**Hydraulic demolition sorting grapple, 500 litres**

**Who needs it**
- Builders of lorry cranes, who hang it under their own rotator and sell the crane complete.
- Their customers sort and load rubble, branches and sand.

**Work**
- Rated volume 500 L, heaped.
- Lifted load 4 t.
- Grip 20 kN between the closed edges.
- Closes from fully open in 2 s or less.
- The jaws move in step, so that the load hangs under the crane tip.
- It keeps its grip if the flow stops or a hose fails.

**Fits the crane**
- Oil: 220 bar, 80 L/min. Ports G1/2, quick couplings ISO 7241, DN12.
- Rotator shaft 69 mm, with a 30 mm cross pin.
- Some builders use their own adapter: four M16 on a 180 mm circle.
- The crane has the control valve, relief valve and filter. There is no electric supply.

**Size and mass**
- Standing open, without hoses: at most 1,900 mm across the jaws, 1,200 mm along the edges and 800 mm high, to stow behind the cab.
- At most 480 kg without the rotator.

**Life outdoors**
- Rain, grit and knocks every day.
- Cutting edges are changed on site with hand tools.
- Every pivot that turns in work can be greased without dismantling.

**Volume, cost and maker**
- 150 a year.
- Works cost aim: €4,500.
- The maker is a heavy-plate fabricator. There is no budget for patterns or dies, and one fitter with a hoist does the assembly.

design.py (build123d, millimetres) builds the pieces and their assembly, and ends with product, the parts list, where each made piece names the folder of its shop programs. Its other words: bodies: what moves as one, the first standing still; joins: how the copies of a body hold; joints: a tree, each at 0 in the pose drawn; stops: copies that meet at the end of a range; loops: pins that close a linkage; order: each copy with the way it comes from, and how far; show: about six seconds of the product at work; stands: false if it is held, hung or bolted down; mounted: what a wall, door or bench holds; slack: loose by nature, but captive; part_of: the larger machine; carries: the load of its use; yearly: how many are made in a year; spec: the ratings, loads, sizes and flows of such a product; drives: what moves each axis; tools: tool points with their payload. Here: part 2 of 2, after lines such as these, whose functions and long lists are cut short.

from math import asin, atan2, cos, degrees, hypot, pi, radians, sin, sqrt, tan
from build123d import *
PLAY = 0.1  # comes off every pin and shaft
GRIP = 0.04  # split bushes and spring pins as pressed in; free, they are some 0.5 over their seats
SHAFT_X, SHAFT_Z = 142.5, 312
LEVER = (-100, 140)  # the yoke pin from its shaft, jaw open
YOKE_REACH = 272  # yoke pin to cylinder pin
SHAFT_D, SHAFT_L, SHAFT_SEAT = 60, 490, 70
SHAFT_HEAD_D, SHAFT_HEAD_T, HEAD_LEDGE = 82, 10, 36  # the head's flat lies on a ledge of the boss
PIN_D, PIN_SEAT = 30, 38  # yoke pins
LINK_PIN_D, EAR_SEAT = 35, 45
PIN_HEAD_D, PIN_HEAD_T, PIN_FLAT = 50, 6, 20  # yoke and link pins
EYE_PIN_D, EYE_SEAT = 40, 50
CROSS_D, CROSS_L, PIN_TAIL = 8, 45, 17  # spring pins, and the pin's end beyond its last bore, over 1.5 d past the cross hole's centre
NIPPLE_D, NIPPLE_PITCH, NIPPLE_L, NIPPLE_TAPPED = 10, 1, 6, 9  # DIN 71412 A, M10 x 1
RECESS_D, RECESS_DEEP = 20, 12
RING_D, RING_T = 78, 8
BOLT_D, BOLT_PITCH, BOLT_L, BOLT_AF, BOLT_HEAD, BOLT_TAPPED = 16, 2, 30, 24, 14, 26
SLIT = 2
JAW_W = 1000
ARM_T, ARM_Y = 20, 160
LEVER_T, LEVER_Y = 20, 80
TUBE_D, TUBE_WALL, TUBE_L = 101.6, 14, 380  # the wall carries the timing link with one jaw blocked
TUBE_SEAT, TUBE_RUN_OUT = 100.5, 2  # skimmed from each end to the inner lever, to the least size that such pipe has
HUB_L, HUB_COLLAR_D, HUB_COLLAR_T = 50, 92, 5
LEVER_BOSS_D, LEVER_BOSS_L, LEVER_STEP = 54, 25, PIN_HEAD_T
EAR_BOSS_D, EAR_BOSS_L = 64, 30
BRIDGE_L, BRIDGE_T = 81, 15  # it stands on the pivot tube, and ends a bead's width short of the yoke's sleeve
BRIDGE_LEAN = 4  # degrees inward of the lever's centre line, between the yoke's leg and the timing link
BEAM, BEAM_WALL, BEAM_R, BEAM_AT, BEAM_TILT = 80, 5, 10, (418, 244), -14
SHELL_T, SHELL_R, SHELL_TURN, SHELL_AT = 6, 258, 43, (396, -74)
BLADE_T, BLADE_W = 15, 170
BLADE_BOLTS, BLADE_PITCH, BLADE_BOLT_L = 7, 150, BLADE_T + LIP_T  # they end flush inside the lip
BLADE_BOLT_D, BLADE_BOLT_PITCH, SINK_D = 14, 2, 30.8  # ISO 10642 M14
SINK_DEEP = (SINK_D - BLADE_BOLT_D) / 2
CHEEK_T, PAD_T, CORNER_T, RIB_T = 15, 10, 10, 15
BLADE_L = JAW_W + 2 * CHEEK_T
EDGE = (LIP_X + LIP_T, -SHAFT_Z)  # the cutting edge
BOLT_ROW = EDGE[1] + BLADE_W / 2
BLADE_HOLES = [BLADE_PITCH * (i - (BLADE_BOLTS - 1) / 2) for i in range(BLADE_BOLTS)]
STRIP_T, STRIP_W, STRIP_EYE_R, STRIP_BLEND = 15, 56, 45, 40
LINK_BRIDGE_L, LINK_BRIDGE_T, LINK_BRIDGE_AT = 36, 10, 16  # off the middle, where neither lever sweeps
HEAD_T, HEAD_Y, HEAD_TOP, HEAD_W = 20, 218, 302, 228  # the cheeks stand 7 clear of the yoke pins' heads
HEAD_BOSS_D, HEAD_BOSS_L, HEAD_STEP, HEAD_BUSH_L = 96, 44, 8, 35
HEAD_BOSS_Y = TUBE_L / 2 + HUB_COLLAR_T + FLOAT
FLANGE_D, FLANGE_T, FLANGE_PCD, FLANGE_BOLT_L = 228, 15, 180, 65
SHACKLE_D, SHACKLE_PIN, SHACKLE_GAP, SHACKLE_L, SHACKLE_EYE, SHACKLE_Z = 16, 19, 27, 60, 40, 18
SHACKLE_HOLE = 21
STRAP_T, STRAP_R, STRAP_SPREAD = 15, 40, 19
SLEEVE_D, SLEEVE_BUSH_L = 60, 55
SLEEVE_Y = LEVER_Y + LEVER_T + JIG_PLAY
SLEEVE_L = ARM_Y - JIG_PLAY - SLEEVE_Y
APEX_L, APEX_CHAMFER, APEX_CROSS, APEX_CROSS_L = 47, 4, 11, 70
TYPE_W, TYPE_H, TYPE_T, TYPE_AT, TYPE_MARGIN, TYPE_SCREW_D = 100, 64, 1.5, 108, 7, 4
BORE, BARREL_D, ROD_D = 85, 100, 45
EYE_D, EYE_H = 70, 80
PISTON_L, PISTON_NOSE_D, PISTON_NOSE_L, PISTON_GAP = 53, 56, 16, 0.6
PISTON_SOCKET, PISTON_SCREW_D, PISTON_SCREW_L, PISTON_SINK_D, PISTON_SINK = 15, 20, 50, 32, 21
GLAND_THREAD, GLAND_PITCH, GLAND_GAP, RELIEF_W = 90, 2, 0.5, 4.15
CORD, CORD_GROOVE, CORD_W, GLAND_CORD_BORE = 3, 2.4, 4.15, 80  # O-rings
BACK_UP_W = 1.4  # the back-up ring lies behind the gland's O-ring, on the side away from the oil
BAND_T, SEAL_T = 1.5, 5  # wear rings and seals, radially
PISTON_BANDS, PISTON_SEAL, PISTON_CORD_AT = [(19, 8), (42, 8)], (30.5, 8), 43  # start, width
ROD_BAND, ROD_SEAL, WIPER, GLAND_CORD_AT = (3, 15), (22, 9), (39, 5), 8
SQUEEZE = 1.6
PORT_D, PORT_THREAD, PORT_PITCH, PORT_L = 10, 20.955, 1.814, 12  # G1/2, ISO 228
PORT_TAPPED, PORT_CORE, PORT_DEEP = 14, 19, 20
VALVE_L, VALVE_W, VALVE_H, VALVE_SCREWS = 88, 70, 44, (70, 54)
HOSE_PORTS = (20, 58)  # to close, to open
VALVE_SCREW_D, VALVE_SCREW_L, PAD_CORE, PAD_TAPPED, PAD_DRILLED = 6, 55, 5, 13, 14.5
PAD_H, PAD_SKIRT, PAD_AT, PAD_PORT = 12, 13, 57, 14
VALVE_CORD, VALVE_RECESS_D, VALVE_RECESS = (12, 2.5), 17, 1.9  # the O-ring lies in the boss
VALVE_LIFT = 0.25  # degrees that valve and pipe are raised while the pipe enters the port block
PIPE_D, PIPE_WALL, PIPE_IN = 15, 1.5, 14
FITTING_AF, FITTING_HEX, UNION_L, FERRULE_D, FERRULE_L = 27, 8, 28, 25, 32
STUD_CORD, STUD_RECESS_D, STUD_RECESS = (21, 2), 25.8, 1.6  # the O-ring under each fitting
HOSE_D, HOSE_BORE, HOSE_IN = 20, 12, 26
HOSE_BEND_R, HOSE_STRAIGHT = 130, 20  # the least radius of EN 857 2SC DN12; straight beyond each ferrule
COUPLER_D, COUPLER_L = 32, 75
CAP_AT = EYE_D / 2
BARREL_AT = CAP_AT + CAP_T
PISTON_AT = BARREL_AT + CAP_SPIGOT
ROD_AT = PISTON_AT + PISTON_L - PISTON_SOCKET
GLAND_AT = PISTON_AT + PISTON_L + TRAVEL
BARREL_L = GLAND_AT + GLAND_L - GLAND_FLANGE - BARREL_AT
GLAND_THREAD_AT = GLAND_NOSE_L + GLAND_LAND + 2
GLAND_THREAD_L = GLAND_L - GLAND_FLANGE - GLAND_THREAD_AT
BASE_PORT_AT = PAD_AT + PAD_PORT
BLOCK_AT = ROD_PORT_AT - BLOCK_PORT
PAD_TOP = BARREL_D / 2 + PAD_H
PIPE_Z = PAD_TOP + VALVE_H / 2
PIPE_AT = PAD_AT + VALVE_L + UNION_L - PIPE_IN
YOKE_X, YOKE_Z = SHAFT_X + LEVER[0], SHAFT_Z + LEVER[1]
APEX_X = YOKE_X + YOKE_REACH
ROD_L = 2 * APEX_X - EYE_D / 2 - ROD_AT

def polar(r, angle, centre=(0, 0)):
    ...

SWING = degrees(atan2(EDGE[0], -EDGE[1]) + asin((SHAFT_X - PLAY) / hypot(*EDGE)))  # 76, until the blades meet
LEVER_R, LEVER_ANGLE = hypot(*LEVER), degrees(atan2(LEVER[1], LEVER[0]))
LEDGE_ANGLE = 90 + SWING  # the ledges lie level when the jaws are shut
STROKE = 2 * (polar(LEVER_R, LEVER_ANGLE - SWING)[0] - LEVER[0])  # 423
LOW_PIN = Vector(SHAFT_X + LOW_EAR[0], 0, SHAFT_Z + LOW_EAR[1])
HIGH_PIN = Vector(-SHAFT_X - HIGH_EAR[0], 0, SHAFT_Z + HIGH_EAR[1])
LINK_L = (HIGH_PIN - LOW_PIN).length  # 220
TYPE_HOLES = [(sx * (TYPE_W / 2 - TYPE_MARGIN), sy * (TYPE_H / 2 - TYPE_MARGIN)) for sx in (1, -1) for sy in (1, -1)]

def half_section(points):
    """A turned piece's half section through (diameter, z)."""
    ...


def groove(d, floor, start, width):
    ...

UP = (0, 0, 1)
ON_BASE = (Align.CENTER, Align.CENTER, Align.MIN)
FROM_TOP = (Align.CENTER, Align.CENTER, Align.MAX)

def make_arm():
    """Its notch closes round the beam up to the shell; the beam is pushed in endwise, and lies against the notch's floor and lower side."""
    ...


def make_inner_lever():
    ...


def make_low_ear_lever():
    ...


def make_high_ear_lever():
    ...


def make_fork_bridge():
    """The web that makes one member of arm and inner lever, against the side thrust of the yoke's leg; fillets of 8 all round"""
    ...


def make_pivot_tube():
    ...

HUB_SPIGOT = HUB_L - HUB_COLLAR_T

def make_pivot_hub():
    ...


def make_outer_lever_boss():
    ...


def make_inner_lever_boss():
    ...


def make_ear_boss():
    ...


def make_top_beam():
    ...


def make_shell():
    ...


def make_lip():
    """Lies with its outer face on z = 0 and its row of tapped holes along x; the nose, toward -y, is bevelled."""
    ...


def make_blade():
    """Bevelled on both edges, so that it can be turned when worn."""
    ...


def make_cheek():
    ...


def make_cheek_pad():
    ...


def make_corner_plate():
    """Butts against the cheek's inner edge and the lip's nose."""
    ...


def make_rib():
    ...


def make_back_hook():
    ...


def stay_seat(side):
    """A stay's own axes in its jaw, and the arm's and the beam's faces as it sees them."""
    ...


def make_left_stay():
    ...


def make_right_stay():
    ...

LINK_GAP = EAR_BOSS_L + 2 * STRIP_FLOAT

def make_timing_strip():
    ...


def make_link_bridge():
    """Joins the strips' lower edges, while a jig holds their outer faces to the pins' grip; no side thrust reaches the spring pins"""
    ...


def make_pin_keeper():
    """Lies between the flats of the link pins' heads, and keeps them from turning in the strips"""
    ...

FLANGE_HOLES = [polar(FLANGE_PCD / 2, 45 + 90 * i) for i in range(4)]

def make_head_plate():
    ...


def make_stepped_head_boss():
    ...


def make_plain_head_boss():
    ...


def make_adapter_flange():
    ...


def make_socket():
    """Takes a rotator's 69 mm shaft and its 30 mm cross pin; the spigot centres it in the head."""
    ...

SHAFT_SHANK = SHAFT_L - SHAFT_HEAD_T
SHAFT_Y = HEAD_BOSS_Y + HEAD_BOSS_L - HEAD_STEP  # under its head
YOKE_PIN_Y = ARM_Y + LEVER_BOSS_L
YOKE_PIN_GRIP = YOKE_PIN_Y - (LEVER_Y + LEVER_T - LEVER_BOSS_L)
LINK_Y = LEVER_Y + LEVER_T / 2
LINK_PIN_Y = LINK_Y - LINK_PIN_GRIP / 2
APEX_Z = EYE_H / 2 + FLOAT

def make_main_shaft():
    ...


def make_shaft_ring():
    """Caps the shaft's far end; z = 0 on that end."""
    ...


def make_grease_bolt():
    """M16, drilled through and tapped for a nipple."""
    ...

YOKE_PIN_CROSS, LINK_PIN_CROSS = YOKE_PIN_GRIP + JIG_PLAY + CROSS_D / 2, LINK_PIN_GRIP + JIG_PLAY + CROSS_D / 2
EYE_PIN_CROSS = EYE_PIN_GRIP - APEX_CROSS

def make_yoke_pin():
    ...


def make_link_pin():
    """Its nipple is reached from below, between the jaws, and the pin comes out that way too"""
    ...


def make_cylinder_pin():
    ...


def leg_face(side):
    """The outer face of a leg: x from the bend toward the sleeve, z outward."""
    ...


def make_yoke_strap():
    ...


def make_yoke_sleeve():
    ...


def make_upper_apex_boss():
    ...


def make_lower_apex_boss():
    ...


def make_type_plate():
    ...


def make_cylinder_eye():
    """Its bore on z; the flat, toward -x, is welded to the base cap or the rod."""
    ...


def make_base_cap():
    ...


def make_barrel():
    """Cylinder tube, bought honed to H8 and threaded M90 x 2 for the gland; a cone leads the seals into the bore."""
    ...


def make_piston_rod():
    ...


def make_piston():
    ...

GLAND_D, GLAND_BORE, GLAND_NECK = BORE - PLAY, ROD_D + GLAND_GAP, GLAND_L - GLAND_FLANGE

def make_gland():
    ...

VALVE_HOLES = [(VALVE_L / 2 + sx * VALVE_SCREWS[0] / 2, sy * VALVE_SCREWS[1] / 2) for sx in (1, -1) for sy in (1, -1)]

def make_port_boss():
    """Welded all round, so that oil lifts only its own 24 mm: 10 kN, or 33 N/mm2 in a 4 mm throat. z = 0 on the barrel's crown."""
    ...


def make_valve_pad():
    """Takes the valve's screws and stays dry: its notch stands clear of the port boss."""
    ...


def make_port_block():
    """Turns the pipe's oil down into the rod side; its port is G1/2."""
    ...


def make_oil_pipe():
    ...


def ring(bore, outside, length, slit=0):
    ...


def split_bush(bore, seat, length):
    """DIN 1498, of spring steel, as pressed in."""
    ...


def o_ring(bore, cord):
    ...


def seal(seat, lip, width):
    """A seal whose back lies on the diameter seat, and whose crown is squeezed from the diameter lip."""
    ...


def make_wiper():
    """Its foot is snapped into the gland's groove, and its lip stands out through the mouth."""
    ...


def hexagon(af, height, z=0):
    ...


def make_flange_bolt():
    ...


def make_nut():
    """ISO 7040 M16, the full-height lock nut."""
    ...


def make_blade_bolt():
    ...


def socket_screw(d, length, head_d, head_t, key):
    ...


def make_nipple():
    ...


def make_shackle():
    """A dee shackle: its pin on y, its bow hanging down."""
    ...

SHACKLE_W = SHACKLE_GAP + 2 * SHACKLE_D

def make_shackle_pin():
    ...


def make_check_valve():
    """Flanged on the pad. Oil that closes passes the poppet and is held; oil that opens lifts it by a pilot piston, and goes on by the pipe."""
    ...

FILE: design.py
def make_pipe_union():
    """ISO 8434-1 stud coupling with its nut and cutting ring."""
    with BuildPart() as union:
        Cylinder(PORT_THREAD / 2, PORT_L, align=FROM_TOP)
        Cylinder(22 / 2, UNION_L - 1, align=ON_BASE)
        add(hexagon(FITTING_AF, FITTING_HEX))
        add(ring(PORT_THREAD, STUD_RECESS_D, STUD_RECESS), mode=Mode.SUBTRACT)
        add(hexagon(FITTING_AF, 16, UNION_L - 16))
        with Locations((0, 0, UNION_L)):
            CounterBoreHole(PIPE_D / 2 - PIPE_WALL, PIPE_D / 2, PIPE_IN)
    return union.part


def elbow_way(rise, angle, radius, run):
    """Where a hose end's ferrule begins, and the way that it points."""
    way = Vector(sin(radians(angle)), 0, cos(radians(angle)))
    return Vector(radius * (1 - way.Z), 0, rise + radius * way.X) + way * run, way


def hose_end(rise, angle, radius, run):
    """A G1/2 stud, a bent tube and a crimped ferrule."""
    start, way = elbow_way(rise, angle, radius, run)
    with BuildPart() as end:
        with BuildLine(Plane.XZ) as path:
            Line((0, -PORT_L), (0, rise))
            CenterArc((radius, rise), radius, 180, -angle)
            PolarLine(polar(radius, 180 - angle, (radius, rise)), run + FERRULE_L, 90 - angle)
        with BuildSketch(Plane.XY.offset(-PORT_L)):
            Circle(PIPE_D / 2)
        sweep(path=path.line)
        Cylinder(PORT_THREAD / 2, PORT_L, align=FROM_TOP)
        add(hexagon(FITTING_AF, rise - 2))
        add(ring(PORT_THREAD, STUD_RECESS_D, STUD_RECESS), mode=Mode.SUBTRACT)
        with Locations(Plane(start, z_dir=way)):
            Cylinder(FERRULE_D / 2, FERRULE_L, align=ON_BASE)
        with BuildSketch(Plane.XY.offset(-PORT_L)):
            Circle(PORT_D / 2)
        sweep(path=path.line, mode=Mode.SUBTRACT)
        with Locations(Plane(start + way * FERRULE_L, z_dir=way)):
            Hole(HOSE_D / 2, HOSE_IN)
    return end.part


STEEP_END, SQUARE_END = (18, 45, 24, 4), (11, 90, 12, 6)  # rise, angle, radius, run


def make_coupler():
    """ISO 7241 A quick coupling, female half, with a G1/2 socket at z = 0."""
    with BuildPart() as coupler:
        add(hexagon(FITTING_AF, 18))
        revolve(half_section([(0, 1), (26, 1), (26, 22), (COUPLER_D, 24), (COUPLER_D, COUPLER_L - 2), (COUPLER_D - 4, COUPLER_L), (0, COUPLER_L)]), Axis.Z)
        revolve(half_section([(0, 0), (PORT_THREAD, 0), (PORT_THREAD, PORT_TAPPED), (PORT_D, PORT_TAPPED), (PORT_D, COUPLER_L - 22),
                              (20.5, COUPLER_L - 22), (20.5, COUPLER_L), (0, COUPLER_L)]), Axis.Z, mode=Mode.SUBTRACT)
    return coupler.part


def make_hose_plug():
    """ISO 7241 A quick coupling, male half, on its ferrule; the hose enters at z = 0."""
    with BuildPart() as plug:
        revolve(half_section([(0, 0), (FERRULE_D, 0), (FERRULE_D, FERRULE_L), (20.5, FERRULE_L), (20.5, FERRULE_L + 22), *groove(20.5, 17, FERRULE_L + 24, 4),
                              (20.5, FERRULE_L + 34), (0, FERRULE_L + 34)]), Axis.Z)
        add(hexagon(FITTING_AF, 12, FERRULE_L + 1))
        Hole(PORT_D / 2)
        Cylinder(HOSE_D / 2, HOSE_IN, align=ON_BASE, mode=Mode.SUBTRACT)
    return plug.part


def hose_line(place, end, bends):
    """A hose's centre line: straight out of the hose end at place, through bends (turn about itself, radius, angle), and straight into its other ferrule."""
    start, way = elbow_way(*end)
    here, straight = place * Pos(start) * Rot(0, end[1], 0) * Pos(0, 0, FERRULE_L + HOSE_STRAIGHT), HOSE_STRAIGHT + HOSE_IN
    with BuildLine() as path:
        run = Line(spot(here, 0, 0, -straight), here.position)
        for turn, radius, angle in bends:
            here = here * Rot(0, 0, turn) * Pos(radius, 0, 0) * Rot(0, angle, 0) * Pos(-radius, 0, 0)
            run = TangentArc(run @ 1, here.position, tangent=run % 1)
        Line(here.position, spot(here, 0, 0, straight))
    return Wire(path.edges())


def hose(line):
    with BuildPart() as part:
        with BuildSketch(Plane(line @ 0, z_dir=line % 0)):
            Circle(HOSE_D / 2)
            Circle(HOSE_BORE / 2, mode=Mode.SUBTRACT)
        sweep(path=line)
    return part.part


# ---------------------------------------------------------------- places
RIGHT, LEFT = Pos(SHAFT_X, 0, SHAFT_Z), Pos(-SHAFT_X, 0, SHAFT_Z) * Rot(0, 0, 180)
JAWS, SIDES = (RIGHT, LEFT), (-1, 1)
HEAD = Pos(0, 0, SHAFT_Z)
YOKES = (Pos(APEX_X, 0, YOKE_Z), Pos(-APEX_X, 0, YOKE_Z) * Rot(0, 0, 180))
LINK_ANGLE = degrees(atan2(HIGH_PIN.Z - LOW_PIN.Z, LOW_PIN.X - HIGH_PIN.X))
LINK = Pos((LOW_PIN + HIGH_PIN) / 2) * Rot(0, LINK_ANGLE, 0)


def upright(y, thickness, side=1):
    """A plate square to the shafts, from y outward on that side."""
    return Pos(0, side * (y + thickness / 2) + thickness / 2, 0) * Rot(90, 0, 0)


def outward(y, side, at=(0, 0), top=90):
    """A round piece along the shafts, from y outward on that side; its own y points at the angle top."""
    up, way = Vector(cos(radians(top)), 0, sin(radians(top))), Vector(0, side, 0)
    return Location(Plane((at[0], side * y, at[1]), x_dir=up.cross(way), z_dir=way))


def along(at):
    """On the cylinder's axis, from the base pin."""
    return Pos(APEX_X - at, 0, YOKE_Z) * Rot(0, -90, 0)


def on_barrel(at, up):
    return Pos(APEX_X - at, 0, YOKE_Z + up) * Rot(0, 0, 180)


def facing(x, way):
    """A lip's, blade's or bolt's place in its jaw, its own z pointing outward (1) or inward (-1)."""
    return Location(Plane((x, 0, BOLT_ROW), x_dir=(0, way, 0), z_dir=(way, 0, 0)))


def spot(place, *point):
    return (place * Pos(*point)).position


def pointing(place, *way):
    return spot(place, *way) - place.position


FLIP = Rot(180, 0, 0)
FORKS = [jaw * outward(0, side, LEVER, LEDGE_ANGLE) for jaw in JAWS for side in SIDES]
LINK_PINS = [LINK * outward(-LINK_PIN_Y, -1, (x, 0), top) for x, top in ((LINK_L / 2, 180), (-LINK_L / 2, 0))]
VALVE = on_barrel(PAD_AT, PAD_TOP)
TYPE_PLATE = YOKES[0] * Location(leg_face(-1)) * Pos(TYPE_AT, 0, 0)
SHACKLE = HEAD * Pos(0, HEAD_T / 2 - HEAD_Y, SHACKLE_Z - (SHACKLE_HOLE - SHACKLE_PIN) / 2)
UNIONS = (along(PAD_AT + VALVE_L) * Pos(PIPE_Z, 0, 0), along(BLOCK_AT) * Pos(PIPE_Z, 0, 0) * FLIP)
CLOSE_END = VALVE * Pos(HOSE_PORTS[0], 0, VALVE_H) * Rot(0, 0, 120)
OPEN_END = VALVE * Pos(HOSE_PORTS[1], 0, VALVE_H) * Rot(0, 0, 190)
# Both hoses reach a rotator with the jaws shut, and keep a free loop with them open.
OPEN_HOSE = hose_line(OPEN_END, STEEP_END, [(0, 260, 43), (-50, 180, 52)])
CLOSE_HOSE = hose_line(CLOSE_END, SQUARE_END, [(230, HOSE_BEND_R, 130), (0, HOSE_BEND_R, 130)])
OPEN_WAY, CLOSE_WAY = OPEN_HOSE % 1, CLOSE_HOSE % 1
LOOSE_END = (Location(Plane(OPEN_HOSE @ 1, x_dir=-OPEN_WAY, z_dir=OPEN_WAY * OPEN_WAY.Z - Vector(UP)))
             * Pos(HOSE_IN - FERRULE_L, 0, 0) * Pos(-elbow_way(*SQUARE_END)[0]))
LOOSE_PLUG = Location(Plane(CLOSE_HOSE @ 1 - CLOSE_WAY * HOSE_IN, z_dir=CLOSE_WAY))


def make_opening_hose():
    return hose(OPEN_HOSE)


def make_closing_hose():
    return hose(CLOSE_HOSE)


if __name__ == "__main__":
    arm, lever, bridge, tube, hub = make_arm(), make_inner_lever(), make_fork_bridge(), make_pivot_tube(), make_pivot_hub()
    outer_boss, inner_boss, top_beam, back = make_outer_lever_boss(), make_inner_lever_boss(), make_top_beam(), make_shell()
    lip, blade, cheek, pad, corner = make_lip(), make_blade(), make_cheek(), make_cheek_pad(), make_corner_plate()
    rib, hook, left_stay, right_stay, strip = make_rib(), make_back_hook(), make_left_stay(), make_right_stay(), make_timing_strip()
    stepped, plain, shaft, shaft_ring, grease_bolt = make_stepped_head_boss(), make_plain_head_boss(), make_main_shaft(), make_shaft_ring(), make_grease_bolt()
    yoke_pin, link_pin, cylinder_pin = make_yoke_pin(), make_link_pin(), make_cylinder_pin()
    strap, sleeve, upper_apex, lower_apex, eye = make_yoke_strap(), make_yoke_sleeve(), make_upper_apex_boss(), make_lower_apex_boss(), make_cylinder_eye()
    blade_bolt, flange_bolt, nut, washer, nipple, union = make_blade_bolt(), make_flange_bolt(), make_nut(), ring(17, 30, 3), make_nipple(), make_pipe_union()
    valve_screw, type_screw = socket_screw(VALVE_SCREW_D, VALVE_SCREW_L, 10, 6, 5), socket_screw(TYPE_SCREW_D, 8, 7.6, 2.2, 2.5)
    hub_bush, head_bush = split_bush(SHAFT_D, SHAFT_SEAT, HUB_L), split_bush(SHAFT_D, SHAFT_SEAT, HEAD_BUSH_L)
    lever_bush, sleeve_bush = split_bush(PIN_D, PIN_SEAT, LEVER_BOSS_L), split_bush(PIN_D, PIN_SEAT, SLEEVE_BUSH_L)
    ear_boss, ear_bush, eye_bush = make_ear_boss(), split_bush(LINK_PIN_D, EAR_SEAT, EAR_BOSS_L), split_bush(EYE_PIN_D, EYE_SEAT, EYE_H / 2)
    cross_pin, band = ring(CROSS_D - 3, CROSS_D + GRIP, CROSS_L), ring(BORE - 2 * BAND_T, BORE - PLAY / 2, PISTON_BANDS[0][1] - 0.2, SLIT)
    long_pin, square_end, stud_ring = ring(CROSS_D - 3, CROSS_D + GRIP, APEX_CROSS_L), hose_end(*SQUARE_END), o_ring(*STUD_CORD)

    hubs = [jaw * outward(TUBE_L / 2 - HUB_SPIGOT, side) for jaw in JAWS for side in SIDES]
    inner_bosses = [fork * Pos(0, 0, LEVER_Y + LEVER_T) * FLIP for fork in FORKS]
    sleeves = [yoke * outward(SLEEVE_Y, side, (-YOKE_REACH, 0)) for yoke in YOKES for side in SIDES]
    head_bosses = [HEAD * outward(HEAD_BOSS_Y, side, (x, 0)) for side in SIDES for x in (SHAFT_X, -SHAFT_X)]
    shafts = [HEAD * outward(SHAFT_Y, -1, (x, 0)) for x in (SHAFT_X, -SHAFT_X)]
    rings = [place * Pos(0, 0, -SHAFT_SHANK) * FLIP for place in shafts]
    yoke_pins = [fork * Pos(0, 0, YOKE_PIN_Y) for fork in FORKS]
    ears = [outward(LINK_Y - EAR_BOSS_L / 2, 1, (pin.X, pin.Z)) for pin in (LOW_PIN, HIGH_PIN)]
    cylinder_pins = [yoke * Pos(0, 0, APEX_Z + APEX_L) for yoke in YOKES]
    cross_pins = [pin * Pos(0, CROSS_L / 2, -at) * Rot(90, 0, 0) for pins, at in ((yoke_pins, YOKE_PIN_CROSS), (LINK_PINS, LINK_PIN_CROSS)) for pin in pins]
    top = HEAD * Pos(0, 0, HEAD_TOP + FLANGE_T)

    assembly = Compound(children=[
        HEAD * make_head_plate(),  # Head plate-1
        *[place * stepped for place in head_bosses[:2]],  # Stepped head boss
        *[place * plain for place in head_bosses[2:]],  # Plain head boss
        *[place * head_bush for place in head_bosses],  # Head bush
        HEAD * Pos(0, 0, HEAD_TOP) * make_adapter_flange(),  # Adapter flange-1
        top * make_socket(),  # Socket-1
        *[HEAD * Pos(x, y, HEAD_TOP - HEAD_T) * FLIP * flange_bolt for x, y in FLANGE_HOLES],  # Flange bolt
        *[top * Pos(x, y, 0) * washer for x, y in FLANGE_HOLES],  # Flange washer
        *[top * Pos(x, y, 3) * nut for x, y in FLANGE_HOLES],  # Flange nut
        SHACKLE * make_shackle(),  # Shackle-1
        SHACKLE * outward(SHACKLE_W / 2, -1) * make_shackle_pin(),  # Shackle pin-1
        *[place * shaft for place in shafts],  # Main shaft
        *[place * shaft_ring for place in rings],  # Shaft ring
        *[place * Pos(0, 0, RING_T) * grease_bolt for place in rings],  # Grease bolt
        *[place * Pos(0, 0, SHAFT_HEAD_T - RECESS_DEEP) * nipple for place in shafts],  # Grease nipple
        *[place * Pos(0, 0, RING_T + BOLT_HEAD) * nipple for place in rings],  # Grease nipple
        *[place * Pos(0, 0, PIN_HEAD_T - RECESS_DEEP) * nipple for place in yoke_pins + LINK_PINS],  # Grease nipple

        *[jaw * Rot(90, 0, 0) * tube for jaw in JAWS],  # Pivot tube
        *[place * hub for place in hubs],  # Pivot hub
        *[place * hub_bush for place in hubs],  # Hub bush
        *[jaw * upright(ARM_Y, ARM_T, side) * arm for jaw in JAWS for side in SIDES],  # Arm
        *[jaw * upright(LEVER_Y, LEVER_T, side) * lever for jaw, side in zip(JAWS, SIDES)],  # Inner lever
        RIGHT * upright(LEVER_Y, LEVER_T, 1) * make_low_ear_lever(),  # Low ear lever-1
        LEFT * upright(LEVER_Y, LEVER_T, -1) * make_high_ear_lever(),  # High ear lever-1
        *[fork * Pos(0, 0, ARM_Y) * outer_boss for fork in FORKS],  # Outer lever boss
        *[place * inner_boss for place in inner_bosses],  # Inner lever boss
        *[fork * Pos(0, 0, y) * lever_bush for fork in FORKS for y in (ARM_Y, YOKE_PIN_Y - YOKE_PIN_GRIP)],  # Lever bush
        *[place * ear_boss for place in ears],  # Ear boss
        *[place * ear_bush for place in ears],  # Ear bush
        *[jaw * Rot(0, -LEVER_ANGLE - BRIDGE_LEAN, 0) * Pos(TUBE_SEAT / 2, y, -BRIDGE_T / 2) * bridge for jaw in JAWS for y in (-ARM_Y, LEVER_Y + LEVER_T)],  # Fork bridge
        *[jaw * Rot(90, 0, 0) * Pos(*BEAM_AT) * Rot(0, 0, BEAM_TILT) * top_beam for jaw in JAWS],  # Top beam
        *[jaw * Rot(90, 0, 0) * back for jaw in JAWS],  # Shell
        *[jaw * facing(EDGE[0], -1) * lip for jaw in JAWS],  # Lip
        *[jaw * upright(JAW_W / 2, CHEEK_T, side) * cheek for jaw in JAWS for side in SIDES],  # Cheek
        *[jaw * upright(BLADE_L / 2, PAD_T, side) * pad for jaw in JAWS for side in SIDES],  # Cheek pad
        *[jaw * upright(BLADE_L / 2 - CORNER_T - 2, CORNER_T, side) * corner for jaw in JAWS for side in SIDES],  # Corner plate
        *[jaw * upright(ARM_Y + (ARM_T - RIB_T) / 2, RIB_T, side) * rib for jaw in JAWS for side in SIDES],  # Rib
        *[jaw * upright(-RIB_T / 2, RIB_T) * hook for jaw in JAWS],  # Back hook
        *[jaw * Location(stay_seat(1)[0]) * left_stay for jaw in JAWS],  # Left stay
        *[jaw * Location(stay_seat(-1)[0]) * right_stay for jaw in JAWS],  # Right stay
        *[jaw * facing(EDGE[0], 1) * blade for jaw in JAWS],  # Blade
        *[jaw * facing(EDGE[0] + BLADE_T, 1) * Pos(x, 0, 0) * blade_bolt for jaw in JAWS for x in BLADE_HOLES],  # Blade bolt

        *[LINK * upright(y, STRIP_T) * strip for y in (LINK_PIN_Y, LINK_Y + LINK_GAP / 2)],  # Timing strip
        LINK * Pos(LINK_BRIDGE_AT, LINK_Y, -STRIP_W / 2 - LINK_BRIDGE_T) * make_link_bridge(),  # Link bridge-1
        LINK * upright(LINK_PIN_Y - PIN_HEAD_T, PIN_HEAD_T) * make_pin_keeper(),  # Pin keeper-1
        *[place * link_pin for place in LINK_PINS],  # Link pin
        *[place * yoke_pin for place in yoke_pins],  # Yoke pin
        *[place * cylinder_pin for place in cylinder_pins],  # Cylinder pin
        *[place * cross_pin for place in cross_pins],  # Spring pin
        *[place * Pos(0, APEX_CROSS_L / 2, -EYE_PIN_CROSS) * Rot(90, 0, 0) * long_pin for place in cylinder_pins],  # Long spring pin

        *[yoke * strap for yoke in YOKES],  # Yoke strap
        *[place * sleeve for place in sleeves],  # Yoke sleeve
        *[place * Pos(0, 0, (SLEEVE_L - SLEEVE_BUSH_L) / 2) * sleeve_bush for place in sleeves],  # Sleeve bush
        *[yoke * Pos(0, 0, APEX_Z) * upper_apex for yoke in YOKES],  # Upper apex boss
        *[yoke * FLIP * Pos(0, 0, APEX_Z) * lower_apex for yoke in YOKES],  # Lower apex boss
        TYPE_PLATE * make_type_plate(),  # Type plate-1
        *[TYPE_PLATE * Pos(x, y, TYPE_T) * type_screw for x, y in TYPE_HOLES],  # Type plate screw

        *[yoke * eye for yoke in YOKES],  # Cylinder eye
        *[yoke * Rot(turn, 0, 90) * eye_bush for yoke in YOKES for turn in (0, 180)],  # Eye bush
        along(CAP_AT) * make_base_cap(),  # Base cap-1
        along(BARREL_AT) * make_barrel(),  # Barrel-1
        on_barrel(PAD_AT, BARREL_D / 2) * make_valve_pad(),  # Valve pad-1
        on_barrel(BASE_PORT_AT, BARREL_D / 2) * make_port_boss(),  # Port boss-1
        on_barrel(BLOCK_AT, BARREL_D / 2) * make_port_block(),  # Port block-1
        along(ROD_AT) * make_piston_rod(),  # Piston rod-1
        along(PISTON_AT) * make_piston(),  # Piston-1
        along(PISTON_AT + PISTON_SINK) * FLIP * socket_screw(PISTON_SCREW_D, PISTON_SCREW_L, 30, 20, 17),  # Piston screw-1
        along(PISTON_AT + PISTON_CORD_AT + CORD_W / 2) * o_ring(ROD_D, CORD),  # Piston O-ring-1
        *[along(PISTON_AT + start + 0.1) * band for start, width in PISTON_BANDS],  # Piston wear ring
        along(PISTON_AT + PISTON_SEAL[0] + 0.1) * seal(BORE - 2 * SEAL_T, BORE + SQUEEZE, PISTON_SEAL[1] - 0.2),  # Piston seal-1
        along(GLAND_AT) * make_gland(),  # Gland-1
        along(GLAND_AT + GLAND_CORD_AT + CORD_W / 2) * o_ring(GLAND_CORD_BORE, CORD),  # Gland O-ring-1
        along(GLAND_AT + GLAND_CORD_AT + CORD_W) * ring(BORE - 2 * CORD_GROOVE, BORE, BACK_UP_W),  # Gland back-up ring-1
        along(GLAND_AT + ROD_BAND[0] + 0.1) * ring(ROD_D + PLAY / 2, ROD_D + 2 * BAND_T, ROD_BAND[1] - 0.2, SLIT),  # Rod wear ring-1
        along(GLAND_AT + ROD_SEAL[0] + 0.1) * seal(ROD_D + 2 * SEAL_T, ROD_D - SQUEEZE, ROD_SEAL[1] - 0.2),  # Rod seal-1
        along(GLAND_AT + WIPER[0] + 0.1) * make_wiper(),  # Wiper-1
        VALVE * make_check_valve(),  # Check valve-1
        VALVE * Pos(PAD_PORT, 0, -VALVE_RECESS / 2) * o_ring(*VALVE_CORD),  # Valve O-ring-1
        *[VALVE * Pos(x, y, VALVE_H) * valve_screw for x, y in VALVE_HOLES],  # Valve screw
        *[place * union for place in UNIONS],  # Pipe union
        along(PIPE_AT) * Pos(PIPE_Z, 0, 0) * make_oil_pipe(),  # Oil pipe-1
        OPEN_END * hose_end(*STEEP_END),  # Steep hose end-1
        *[place * square_end for place in (CLOSE_END, LOOSE_END)],  # Square hose end
        *[place * Pos(0, 0, STUD_RECESS / 2) * stud_ring for place in (*UNIONS, CLOSE_END, OPEN_END, LOOSE_END)],  # Stud O-ring
        LOOSE_END * FLIP * make_coupler(),  # Coupler-1
        LOOSE_PLUG * make_hose_plug(),  # Hose plug-1
        make_opening_hose(),  # Opening hose-1
        make_closing_hose(),  # Closing hose-1
    ])


# ---------------------------------------------------------------- product
def copies(name, *numbers):
    return [f"{name}-{n}" for n in numbers]


def put(names, way, travel):
    return {"put": names if isinstance(names, list) else [names], "from": [round(v, 4) + 0 for v in way], "travel": travel}


def group(name, steps, way, travel):
    return [{"group": name, "steps": steps}, put("@" + name, way, travel)]


def wrapped(*names):
    return [{"put": [name], "in_place": "wound"} for name in names]


def thread(male, d, pitch, start, end):
    return {"male": male, "d": d, "pitch": pitch, "from": list(start), "to": list(end)}


def made(*names, material="structural steel S355", finish="#2b2d31 paint", **more):
    return {name: {"folder": name.lower().replace(" ", "_"), "material": material, "finish": finish, **more} for name in names}


def bought(name, material="steel", finish="zinc steel", **more):
    return {"bought": name, "material": material, "finish": finish, **more}


def bush(bore, seat, length):
    return bought(f"split bush DIN 1498 {bore} x {seat} x {length:g}", "spring steel", "blackened steel")


FORK_LEVERS = ["Inner lever-1", "Low ear lever-1", "High ear lever-1", "Inner lever-2"]
DOWN, NEAR, FAR = (0, 0, -1), (0, -1, 0), (0, 1, 0)


def jaw_parts(k):
    """Jaw k's steps in the welding jig, then its bushes and blade; and its joins. All welds are MAG fillets; the lever bosses are welded outside their forks only."""
    jaw, back = JAWS[k - 1], pointing(JAWS[k - 1], cos(radians(SHELL_TURN)), 0, sin(radians(SHELL_TURN)))
    out, tube, beam_, shell_, lip = pointing(jaw, 1, 0, 0), f"Pivot tube-{k}", f"Top beam-{k}", f"Shell-{k}", f"Lip-{k}"
    ends = [(2 * k - 1, pointing(jaw, *NEAR), f"Right stay-{k}"), (2 * k, pointing(jaw, *FAR), f"Left stay-{k}")]
    steps, welds, presses = [{"put": [tube]}], [(shell_, beam_), (lip, shell_), (f"Back hook-{k}", shell_), (f"Ear boss-{k}", FORK_LEVERS[k])], []
    for n, way, _ in ends:
        eared = [{"put": [FORK_LEVERS[k]]}, put(f"Ear boss-{k}", way, 30)]  # welded and bored as a flat piece, then set in the jig by that bore
        steps += group(f"ear lever {k}", eared, way, 130) if n == k + 1 else [put(FORK_LEVERS[n - 1], way, 130)]
        steps += [put(f"Inner lever boss-{n}", way, 40), put(f"Fork bridge-{n}", way, 20),
                  put(f"Arm-{n}", way, 50), put(f"Outer lever boss-{n}", way, 40), put(f"Pivot hub-{n}", way, 60)]
    steps += [put(beam_, NEAR, JAW_W), put(shell_, back, 80), put(lip, out, 40), put(f"Back hook-{k}", back, 60)]
    for n, way, stay in ends:
        lever, arm, cheek = FORK_LEVERS[n - 1], f"Arm-{n}", f"Cheek-{n}"
        steps += [put(f"Rib-{n}", back, 60), put(stay, (way * 0.1 - out * 0.3 + Vector(UP)).normalized(), 120),
                  put(cheek, way, 40), put(f"Cheek pad-{n}", way, 20), put(f"Corner plate-{n}", way, 30)]
        welds += [(lever, tube), (arm, tube), (f"Pivot hub-{n}", tube), (f"Inner lever boss-{n}", lever), (f"Outer lever boss-{n}", arm),
                  *[(f"Fork bridge-{n}", mate) for mate in (lever, arm, tube)], (arm, beam_), (arm, shell_), (arm, lip), (f"Rib-{n}", shell_), (f"Rib-{n}", beam_),
                  (f"Rib-{n}", arm), (stay, arm), (stay, beam_), (cheek, beam_), (cheek, shell_), (cheek, lip), (f"Cheek pad-{n}", cheek), (f"Corner plate-{n}", cheek)]
    for n, way, _ in ends:
        steps += [put(f"Hub bush-{n}", way, 60), put(f"Lever bush-{2 * n - 1}", way, 40), put(f"Lever bush-{2 * n}", -way, 35)]
        presses += [(f"Hub bush-{n}", f"Pivot hub-{n}"), (f"Lever bush-{2 * n - 1}", f"Outer lever boss-{n}"), (f"Lever bush-{2 * n}", f"Inner lever boss-{n}")]
    row = range(BLADE_BOLTS * (k - 1) + 1, BLADE_BOLTS * k + 1)
    steps += [put(f"Ear bush-{k}", NEAR, 40),  # drawn in with a bolt, from between the inner levers
              put(f"Blade-{k}", out, 30), put(copies("Blade bolt", *row), out, 60)]
    presses += [(f"Ear bush-{k}", f"Ear boss-{k}")]
    return steps, welds, presses


def yoke_parts(k):
    strap, ends = f"Yoke strap-{k}", [(2 * k - 1, pointing(YOKES[k - 1], *NEAR), f"Upper apex boss-{k}"), (2 * k, pointing(YOKES[k - 1], *FAR), f"Lower apex boss-{k}")]
    steps, welds, presses = [{"put": [strap]}], [], []
    for (n, way, boss), rise in zip(ends, (UP, DOWN)):
        steps += [put(boss, rise, 40), put(f"Yoke sleeve-{n}", pointing(YOKES[k - 1], -1, 0, 0), 30)]
        welds += [(boss, strap), (f"Yoke sleeve-{n}", strap)]
        presses += [(f"Sleeve bush-{n}", f"Yoke sleeve-{n}")]
    return steps + [put(f"Sleeve bush-{n}", way, 70) for n, way, _ in ends], welds, presses


def names_in(steps):
    return [name for step in steps for name in (names_in(step["steps"]) if "group" in step else step["put"]) if name[0] != "@"]


def pinned(pin, n, place, travel):
    """A greased pin, its spring pin and its nipple."""
    way = pointing(place, *UP)
    return [put(pin, way, travel), put(f"Spring pin-{n}", pointing(place, 0, 1, 0), 50), put(f"Grease nipple-{n + 4}", way, 25)]


(RIGHT_STEPS, *RIGHT_JOINS), (LEFT_STEPS, *LEFT_JOINS) = jaw_parts(1), jaw_parts(2)
(BASE_YOKE, *BASE_JOINS), (ROD_YOKE, *ROD_JOINS) = yoke_parts(1), yoke_parts(2)
BASEWARD, RODWARD = (1, 0, 0), (-1, 0, 0)
BASE_YOKE += [put("Type plate-1", pointing(TYPE_PLATE, *UP), 10), put(copies("Type plate screw", 1, 2, 3, 4), pointing(TYPE_PLATE, *UP), 15)]
BARREL_STEPS = [{"put": ["Barrel-1"]}, put(["Port boss-1", "Port block-1"], UP, 30), put("Valve pad-1", UP, 30),
                put("Base cap-1", BASEWARD, 20), put("Cylinder eye-1", BASEWARD, 20),
                put("Eye bush-1", UP, 50), put("Eye bush-2", DOWN, 50)]
ROD_STEPS = [{"put": ["Piston rod-1"]}, put("Cylinder eye-2", RODWARD, 20), put("Eye bush-3", UP, 50), put("Eye bush-4", DOWN, 50),
             *group("gland", [{"put": ["Gland-1"]}, *wrapped("Rod wear ring-1"), put("Rod seal-1", RODWARD, 40), put("Wiper-1", RODWARD, 20),
                              *wrapped("Gland back-up ring-1"), put("Gland O-ring-1", BASEWARD, 30)], BASEWARD, ROD_L + 10),
             *group("piston", [{"put": ["Piston-1"]}, put("Piston O-ring-1", RODWARD, 20), put("Piston seal-1", RODWARD, 30),
                               *wrapped("Piston wear ring-1", "Piston wear ring-2")], BASEWARD, 30),
             put("Piston screw-1", BASEWARD, 80)]
VALVE_STEPS = [*group("block union", [{"put": ["Pipe union-2"]}, put("Stud O-ring-2", RODWARD, 20)], BASEWARD, 20),
               put("Valve O-ring-1", UP, 10),
               {"group": "valve", "steps": [{"put": ["Pipe union-1"]}, put("Stud O-ring-1", BASEWARD, 20), put("Check valve-1", BASEWARD, 20),
                                            put("Oil pipe-1", RODWARD, 20)]},
               # The valve passes 1 mm over its O-ring and is lowered on it; the port block's nut is drawn up last.
               {**put("@valve", (cos(radians(VALVE_LIFT)), 0, sin(radians(VALVE_LIFT))), 20),
                "turn": {"at": spot(UNIONS[1], 0, 0, UNION_L - PIPE_IN / 2), "axis": NEAR, "angle": VALVE_LIFT}},
               put(copies("Valve screw", 1, 2, 3, 4), UP, 65)]
HOSE_STEPS = [*group("closing hose", [{"put": ["Closing hose-1"]}, put("Square hose end-1", -(CLOSE_HOSE % 0), 30),
                                    put("Stud O-ring-3", DOWN, 20), put("Hose plug-1", CLOSE_WAY, 30)], UP, 200),
              *group("opening hose", [{"put": ["Opening hose-1"]}, put("Steep hose end-1", -(OPEN_HOSE % 0), 30), put("Stud O-ring-4", DOWN, 20),
                                   put("Square hose end-2", OPEN_WAY, 30), put("Stud O-ring-5", pointing(LOOSE_END, *DOWN), 20),
                                   put("Coupler-1", pointing(LOOSE_END, *DOWN), 20)], UP, 120)]
HEAD_STEPS = [{"put": ["Head plate-1"]}, put(copies("Stepped head boss", 1, 2), NEAR, 40), put(copies("Plain head boss", 1, 2), FAR, 40),
              put(copies("Head bush", 1, 2), NEAR, 50), put(copies("Head bush", 3, 4), FAR, 50),
              *group("adapter", [{"put": ["Adapter flange-1"]}, put("Socket-1", UP, 40)], UP, 30),
              put(copies("Flange bolt", 1, 2, 3, 4), DOWN, 65), put(copies("Flange washer", 1, 2, 3, 4), UP, 35), put(copies("Flange nut", 1, 2, 3, 4), UP, 35)]
LINK_STEPS = [{"put": ["Timing strip-1"]}, put("Link bridge-1", pointing(LINK, *DOWN), 20), put("Timing strip-2", FAR, 20), put("Pin keeper-1", NEAR, 20)]
HEAD_BOSSES = copies("Stepped head boss", 1, 2) + copies("Plain head boss", 1, 2)

PRESSURE, FLOW = 22, 80e6 / 60  # N/mm2 and mm3/s: 220 bar and 80 litres a minute
PISTON_AREA = pi * BORE**2 / 4
THRUST = PRESSURE * PISTON_AREA  # 125 kN
GRIP_FORCE, LIFT_KG = 20000, 4000  # between the blades' edges; in the two jaws together
OPEN_BITE = THRUST * LEVER[1] / SHAFT_Z  # 56 kN square to each blade, on a rigid load as wide as the open jaws
SHUT_REACH = sqrt(hypot(*EDGE) ** 2 - SHAFT_X**2)  # the edges' depth under the shafts
OIL_ROOM_R = (BORE + PISTON_NOSE_D) / 4
PORT = thread(True, PORT_THREAD, PORT_PITCH, (0, 0, 0), (0, 0, -PORT_L))

product = {
    "name": "HB100 hydraulic sorting grab, 500 litres",
    "yearly": 150,
    "part_of": "lorry crane",
    "stands": False,  # at work it hangs from the crane's rotator
    "mounted": ["Socket-1"],
    "pieces": {
        **made("Head plate", "Stepped head boss", "Plain head boss", "Adapter flange", "Socket", "Pivot tube", "Pivot hub", "Arm", "Inner lever",
               "Low ear lever", "High ear lever", "Outer lever boss", "Inner lever boss", "Ear boss", "Fork bridge", "Top beam", "Shell", "Lip", "Cheek",
               "Cheek pad", "Corner plate", "Rib", "Back hook", "Left stay", "Right stay", "Timing strip", "Link bridge", "Pin keeper", "Yoke sleeve",
               "Upper apex boss", "Lower apex boss", "Cylinder eye", "Base cap"),
        **made("Blade", material="wear steel 450 HB"),

        **made("Yoke strap", threads=[thread(False, TYPE_SCREW_D, 0.7, spot(Location(leg_face(-1)), TYPE_AT + x, y, 0),
                                             spot(Location(leg_face(-1)), TYPE_AT + x, y, -STRAP_T)) for x, y in TYPE_HOLES]),
        **made("Barrel", threads=[thread(False, GLAND_THREAD, GLAND_PITCH, (0, 0, BARREL_L), (0, 0, BARREL_L - GLAND_THREAD_L))]),
        **made("Valve pad", "Port boss", "Port block"),
        **made("Gland", material="steel C45", finish="blackened steel",
               threads=[thread(True, GLAND_THREAD, GLAND_PITCH, (0, 0, GLAND_THREAD_AT), (0, 0, GLAND_NECK - RELIEF_W))]),
        **made("Piston", material="steel C45", finish="steel"),
        **made("Piston rod", finish="chrome"),
        # Shafts and pins are of quenched and tempered bar, with an induction-hardened skin.
        **made("Main shaft", material="alloy steel 42CrMo4", finish="blackened steel",
               threads=[thread(False, BOLT_D, BOLT_PITCH, (0, 0, -SHAFT_SHANK), (0, 0, BOLT_TAPPED - SHAFT_SHANK))]),
        **made("Yoke pin", "Cylinder pin", "Link pin", material="alloy steel 42CrMo4", finish="blackened steel"),
        **made("Shaft ring", material="steel C45", finish="blackened steel"),
        **made("Grease bolt", material="steel C45", finish="blackened steel", threads=[thread(True, BOLT_D, BOLT_PITCH, (0, 0, -RELIEF_W), (0, 0, -BOLT_L))]),
        **made("Oil pipe", material="mild steel S235"),
        **made("Type plate", material="aluminium 5052-H32", finish="#55575a paint"),
        "Head bush": bush(SHAFT_D, SHAFT_SEAT, HEAD_BUSH_L),
        "Hub bush": bush(SHAFT_D, SHAFT_SEAT, HUB_L),
        "Lever bush": bush(PIN_D, PIN_SEAT, LEVER_BOSS_L),
        "Sleeve bush": bush(PIN_D, PIN_SEAT, SLEEVE_BUSH_L),
        "Ear bush": bush(LINK_PIN_D, EAR_SEAT, EAR_BOSS_L),
        "Eye bush": bush(EYE_PIN_D, EYE_SEAT, EYE_H / 2),
        "Spring pin": bought(f"spring pin ISO 8752 {CROSS_D} x {CROSS_L}", "spring steel", "blackened steel"),
        "Long spring pin": bought(f"spring pin ISO 8752 {CROSS_D} x {APEX_CROSS_L}", "spring steel", "blackened steel"),
        "Flange bolt": bought(f"hexagon bolt ISO 4017 M16 x {FLANGE_BOLT_L}, grade 10.9", finish="blackened steel",
                              threads=[thread(True, 16, 2, (0, 0, 0), (0, 0, -FLANGE_BOLT_L))]),
        "Flange washer": {"bought": "ISO7089 M16", "finish": "blackened steel"},
        "Flange nut": bought("lock nut ISO 7040 M16, class 10", finish="blackened steel", threads=[thread(False, 16, 2, (0, 0, 0), (0, 0, 19.1))]),
        "Blade bolt": bought(f"countersunk socket screw M{BLADE_BOLT_D} x {BLADE_BOLT_L}, grade 10.9", finish="blackened steel",
                             threads=[thread(True, BLADE_BOLT_D, BLADE_BOLT_PITCH, (0, 0, -SINK_DEEP), (0, 0, -BLADE_BOLT_L))]),
        "Piston screw": {"bought": f"ISO4762 M{PISTON_SCREW_D}x{PISTON_SCREW_L}"},
        "Valve screw": {"bought": f"ISO4762 M{VALVE_SCREW_D}x{VALVE_SCREW_L}", "finish": "blackened steel"},
        "Type plate screw": {"bought": f"ISO7380 M{TYPE_SCREW_D}x8", "finish": "blackened steel"},
        "Grease nipple": bought("grease nipple DIN 71412 A M10 x 1", threads=[thread(True, NIPPLE_D, NIPPLE_PITCH, (0, 0, 0), (0, 0, -NIPPLE_L))]),
        "Shackle": bought("dee shackle 16 mm, 3.25 t", finish="#4a4b4d paint",
                          threads=[thread(False, SHACKLE_PIN, 2.5, (0, SHACKLE_GAP / 2, 0), (0, SHACKLE_W / 2, 0))]),
        "Shackle pin": bought("dee shackle 16 mm, 3.25 t", finish="#4a4b4d paint",
                              threads=[thread(True, SHACKLE_PIN, 2.5, (0, 0, SHACKLE_D - SHACKLE_W), (0, 0, -SHACKLE_W))]),
        "Piston O-ring": {"bought": f"ORING {ROD_D}x{CORD}", "material": "rubber NBR"},
        "Gland O-ring": {"bought": f"ORING {GLAND_CORD_BORE}x{CORD}", "material": "rubber NBR"},
        "Gland back-up ring": bought(f"spiral back-up ring {BORE} x {BORE - 2 * CORD_GROOVE:g} x {BACK_UP_W}", "PTFE", "white plastic", flexible=True),
        "Valve O-ring": {"bought": "ORING {}x{}".format(*VALVE_CORD), "material": "rubber NBR"},
        "Stud O-ring": {"bought": "ORING {}x{}".format(*STUD_CORD), "material": "rubber NBR"},
        "Piston seal": bought("double-acting piston seal 85 x 75, 400 bar", "rubber NBR", "black rubber"),
        "Rod seal": bought("rod seal 45 x 55, 400 bar", "rubber NBR", "black rubber"),
        "Wiper": bought("wiper 45 x 53 x 5, for an ISO 6195 A housing", "rubber NBR", "black rubber"),
        "Piston wear ring": bought("fabric-reinforced guide band 8 x 1.5, cut for an 85 bore", "phenolic laminate", "brown plastic", flexible=True),
        "Rod wear ring": bought("fabric-reinforced guide band 15 x 1.5, cut for a 45 rod", "phenolic laminate", "brown plastic", flexible=True),
        "Check valve": bought("pilot-operated check valve G1/2, flanged, 120 L/min, 350 bar", finish="#2b2d31 paint", grams=1850, threads=[
            *[thread(False, PORT_THREAD, PORT_PITCH, (x, 0, VALVE_H), (x, 0, VALVE_H - PORT_TAPPED)) for x in HOSE_PORTS],
            thread(False, PORT_THREAD, PORT_PITCH, (VALVE_L, 0, VALVE_H / 2), (VALVE_L - PORT_TAPPED, 0, VALVE_H / 2))]),
        "Pipe union": bought("stud coupling ISO 8434-1 15L G1/2", finish="blackened steel", threads=[PORT]),
        "Steep hose end": bought("hose end DN12, 45 degrees, with swivel stud G1/2 and ferrule", threads=[PORT]),
        "Square hose end": bought("hose end DN12, 90 degrees, with swivel stud G1/2 and ferrule", threads=[PORT]),
        "Coupler": bought("quick coupling ISO 7241 A DN12, female half", finish="blackened steel",
                          threads=[thread(False, PORT_THREAD, PORT_PITCH, (0, 0, 0), (0, 0, PORT_TAPPED))]),
        "Opening hose": bought(f"hydraulic hose EN 857 2SC DN12, 275 bar, {OPEN_HOSE.length:.0f} long", "rubber NBR", "black rubber", grams=200),
        "Closing hose": bought(f"hydraulic hose EN 857 2SC DN12, 275 bar, {CLOSE_HOSE.length:.0f} long", "rubber NBR", "black rubber", grams=300),
        "Hose plug": bought("quick coupling ISO 7241 A DN12, male plug with ferrule"),
    },
    # The upright cylinder pins only take up misalignment, so each yoke goes with its end of the cylinder
    "bodies": {
        "head": names_in(HEAD_STEPS),
        "right jaw": names_in(RIGHT_STEPS) + copies("Yoke pin", 1, 2) + copies("Spring pin", 1, 2) + copies("Grease nipple", 5, 6),
        "left jaw": names_in(LEFT_STEPS) + copies("Yoke pin", 3, 4) + copies("Spring pin", 3, 4) + copies("Grease nipple", 7, 8),
        "timing link": names_in(LINK_STEPS) + copies("Link pin", 1, 2) + copies("Spring pin", 5, 6) + copies("Grease nipple", 9, 10),
        "barrel": names_in(BASE_YOKE + BARREL_STEPS + VALVE_STEPS + HOSE_STEPS + ROD_STEPS[4:5]) + ["Cylinder pin-1", "Long spring pin-1"],
        "rod": names_in(ROD_YOKE + ROD_STEPS[:4] + ROD_STEPS[5:]) + ["Cylinder pin-2", "Long spring pin-2"],
        "shackle": ["Shackle-1", "Shackle pin-1"],
    },
    # Weld beads aren't drawn, and the butt seams at the lips and the base cap are ground to a V first
    "joins": [
        *[[*pair, "weld"] for pair in RIGHT_JOINS[0] + LEFT_JOINS[0] + BASE_JOINS[0] + ROD_JOINS[0]],
        *[[*pair, "press"] for pair in RIGHT_JOINS[1] + LEFT_JOINS[1] + BASE_JOINS[1] + ROD_JOINS[1]],
        *[[boss, "Head plate-1", "weld"] for boss in HEAD_BOSSES],
        *[[f"Head bush-{n}", boss, "press"] for n, boss in enumerate(HEAD_BOSSES, 1)],
        ["Socket-1", "Adapter flange-1", "weld"],
        *[[name, "Barrel-1", "weld"] for name in ("Base cap-1", "Port boss-1", "Valve pad-1", "Port block-1")],
        ["Cylinder eye-1", "Base cap-1", "weld"], ["Cylinder eye-2", "Piston rod-1", "weld"],
        *[[f"Eye bush-{n}", f"Cylinder eye-{(n + 1) // 2}", "press"] for n in (1, 2, 3, 4)],
        *[[f"Spring pin-{n}", pin, "press"] for n, pin in enumerate(copies("Yoke pin", 1, 2, 3, 4) + copies("Link pin", 1, 2), 1)],
        *[[f"Long spring pin-{k}", f"Cylinder pin-{k}", "press"] for k in (1, 2)],
        *[["Link bridge-1", f"Timing strip-{k}", "weld"] for k in (1, 2)], ["Pin keeper-1", "Timing strip-1", "weld"],
        *[["Oil pipe-1", union, "crimp"] for union in copies("Pipe union", 1, 2)],  # cutting rings bite into it as the nuts are drawn up
        ["Steep hose end-1", "Opening hose-1", "crimp"], ["Square hose end-2", "Opening hose-1", "crimp"],
        ["Square hose end-1", "Closing hose-1", "crimp"], ["Hose plug-1", "Closing hose-1", "crimp"],
    ],
    "joints": [
        {"name": "right jaw", "type": "hinge", "on": "head", "moves": "right jaw", "at": RIGHT.position, "axis": FAR, "range": [0, SWING]},
        {"name": "left jaw", "type": "hinge", "on": "head", "moves": "left jaw", "at": LEFT.position, "axis": NEAR, "range": [0, SWING]},
        {"name": "timing link", "type": "hinge", "on": "right jaw", "moves": "timing link", "at": LOW_PIN + Vector(0, LINK_Y, 0), "axis": NEAR,
         "range": [0, SWING]},
        {"name": "yoke", "type": "hinge", "on": "right jaw", "moves": "barrel", "at": [YOKE_X, 0, YOKE_Z], "axis": NEAR, "range": [0, SWING]},
        {"name": "cylinder", "type": "slide", "on": "barrel", "moves": "rod", "at": along(GLAND_AT).position, "axis": RODWARD, "range": [0, STROKE]},
        {"name": "shackle", "type": "hinge", "on": "head", "moves": "shackle", "at": SHACKLE.position, "axis": FAR, "slack": True},
    ],
    "loops": [
        {"between": ["timing link", "left jaw"], "at": HIGH_PIN + Vector(0, LINK_Y, 0), "axis": FAR},
        {"between": ["rod", "left jaw"], "at": [-YOKE_X, 0, YOKE_Z], "axis": FAR},
    ],
    "stops": [{"joint": "cylinder", "at": 0, "between": ["Piston-1", "Base cap-1"]}, {"joint": "cylinder", "at": STROKE, "between": ["Blade-1", "Blade-2"]}],
    # The check valve is the brake: it locks the oil behind the piston. The figures are for closing; it opens with 90 kN, and faster
    "drives": [{"joint": "cylinder", "by": ["Barrel-1", "Piston rod-1"], "rated": round(THRUST), "peak": round(THRUST), "speed": round(FLOW / PISTON_AREA), "brake": True}],
    # The 4 t is lifted with the jaws shut, the load plumb under the shafts: half at each edge, or on each pivot tube
    "tools": [{"on": f"Blade-{k}", "at": spot(jaw, EDGE[0], 0, EDGE[1]), "payload_kg": LIFT_KG / 2} for k, jaw in enumerate(JAWS, 1)],
    "carries": [{"on": copies("Pivot tube", 1, 2), "newtons": round(9.81 * LIFT_KG)}],
    # There are no electrics. The one supply is the crane's oil, 220 bar and 80 L/min, from its spring-centred valve; its stop button cuts that flow.
    # To close: male plug, closing hose, check valve, port boss, base side of the piston.
    # To open: female coupling, opening hose, the check valve's pilot, oil pipe, port block, rod side of the piston.
    "order": [
        *RIGHT_STEPS,
        *group("link", LINK_STEPS, RODWARD, 200), *pinned("Link pin-1", 5, LINK_PINS[0], 90),
        *group("left jaw", LEFT_STEPS, RODWARD, 300), *pinned("Link pin-2", 6, LINK_PINS[1], 90),
        *group("drive", [*BARREL_STEPS, *group("rod", ROD_STEPS, RODWARD, BARREL_L + 10), *VALVE_STEPS,
                         *group("base yoke", BASE_YOKE, BASEWARD, 360), put("Cylinder pin-1", UP, 200), put("Long spring pin-1", NEAR, 85),
                         *group("rod yoke", ROD_YOKE, RODWARD, 360), put("Cylinder pin-2", UP, 200), put("Long spring pin-2", NEAR, 85)], UP, 300),
        *[step for n, place in enumerate(FORKS, 1) for step in pinned(f"Yoke pin-{n}", n, place, 140)],
        *group("head", HEAD_STEPS, UP, 400),
        put(copies("Main shaft", 1, 2), NEAR, SHAFT_L), put(copies("Shaft ring", 1, 2), FAR, 20), put(copies("Grease bolt", 1, 2), FAR, 40),
        put(copies("Grease nipple", 1, 2), NEAR, 25), put(copies("Grease nipple", 3, 4), FAR, 15),
        put("Shackle-1", DOWN, 70), put("Shackle pin-1", NEAR, 70),
        *HOSE_STEPS,
    ],
    "show": [{"move": {"cylinder": STROKE}, "seconds": 1.85}, {"move": {"cylinder": 0}, "seconds": 1.35},
             {"move": {"cylinder": STROKE * 0.7}, "seconds": 1.4}, {"move": {"cylinder": STROKE}, "seconds": 0.8}, {"move": {"cylinder": 0}, "seconds": 1.35}],
    "spec": {
        "size": [1700, 1050, None],
        "grams": 445000,
        "mates": [["Check valve-1", "G1/2"], ["Head plate-1", f"PCD {FLANGE_PCD}"]],
        "work": [{"drive": "cylinder", "by": "fluid", "out": "right jaw", "travel": round(SWING), "newtons": round(GRIP_FORCE * SHUT_REACH), "rated": round(THRUST)}],
        "loads": [{"in": "Barrel-1", "bar": 10 * PRESSURE},
                  *[{"on": f"Blade-{k}", "newtons": round(force), "at": spot(jaw, EDGE[0], 0, EDGE[1]), "way": pointing(jaw * Rot(0, -swing, 0), 1, 0, 0)}
                    for force, swing in ((GRIP_FORCE, SWING), (OPEN_BITE, 0)) for k, jaw in enumerate(JAWS, 1)]],
        "flows": [{"of": "oil", "bar": 10 * PRESSURE, "in": spot(LOOSE_PLUG, 0, 0, FERRULE_L + 30), "out": spot(along(PISTON_AT + 8), -OIL_ROOM_R, 0, 0)},
                  {"of": "oil", "bar": 10 * PRESSURE, "in": spot(LOOSE_END, 0, 0, 30 - COUPLER_L), "out": spot(along(GLAND_AT - 8), -OIL_ROOM_R, 0, 0)}],
    },
}
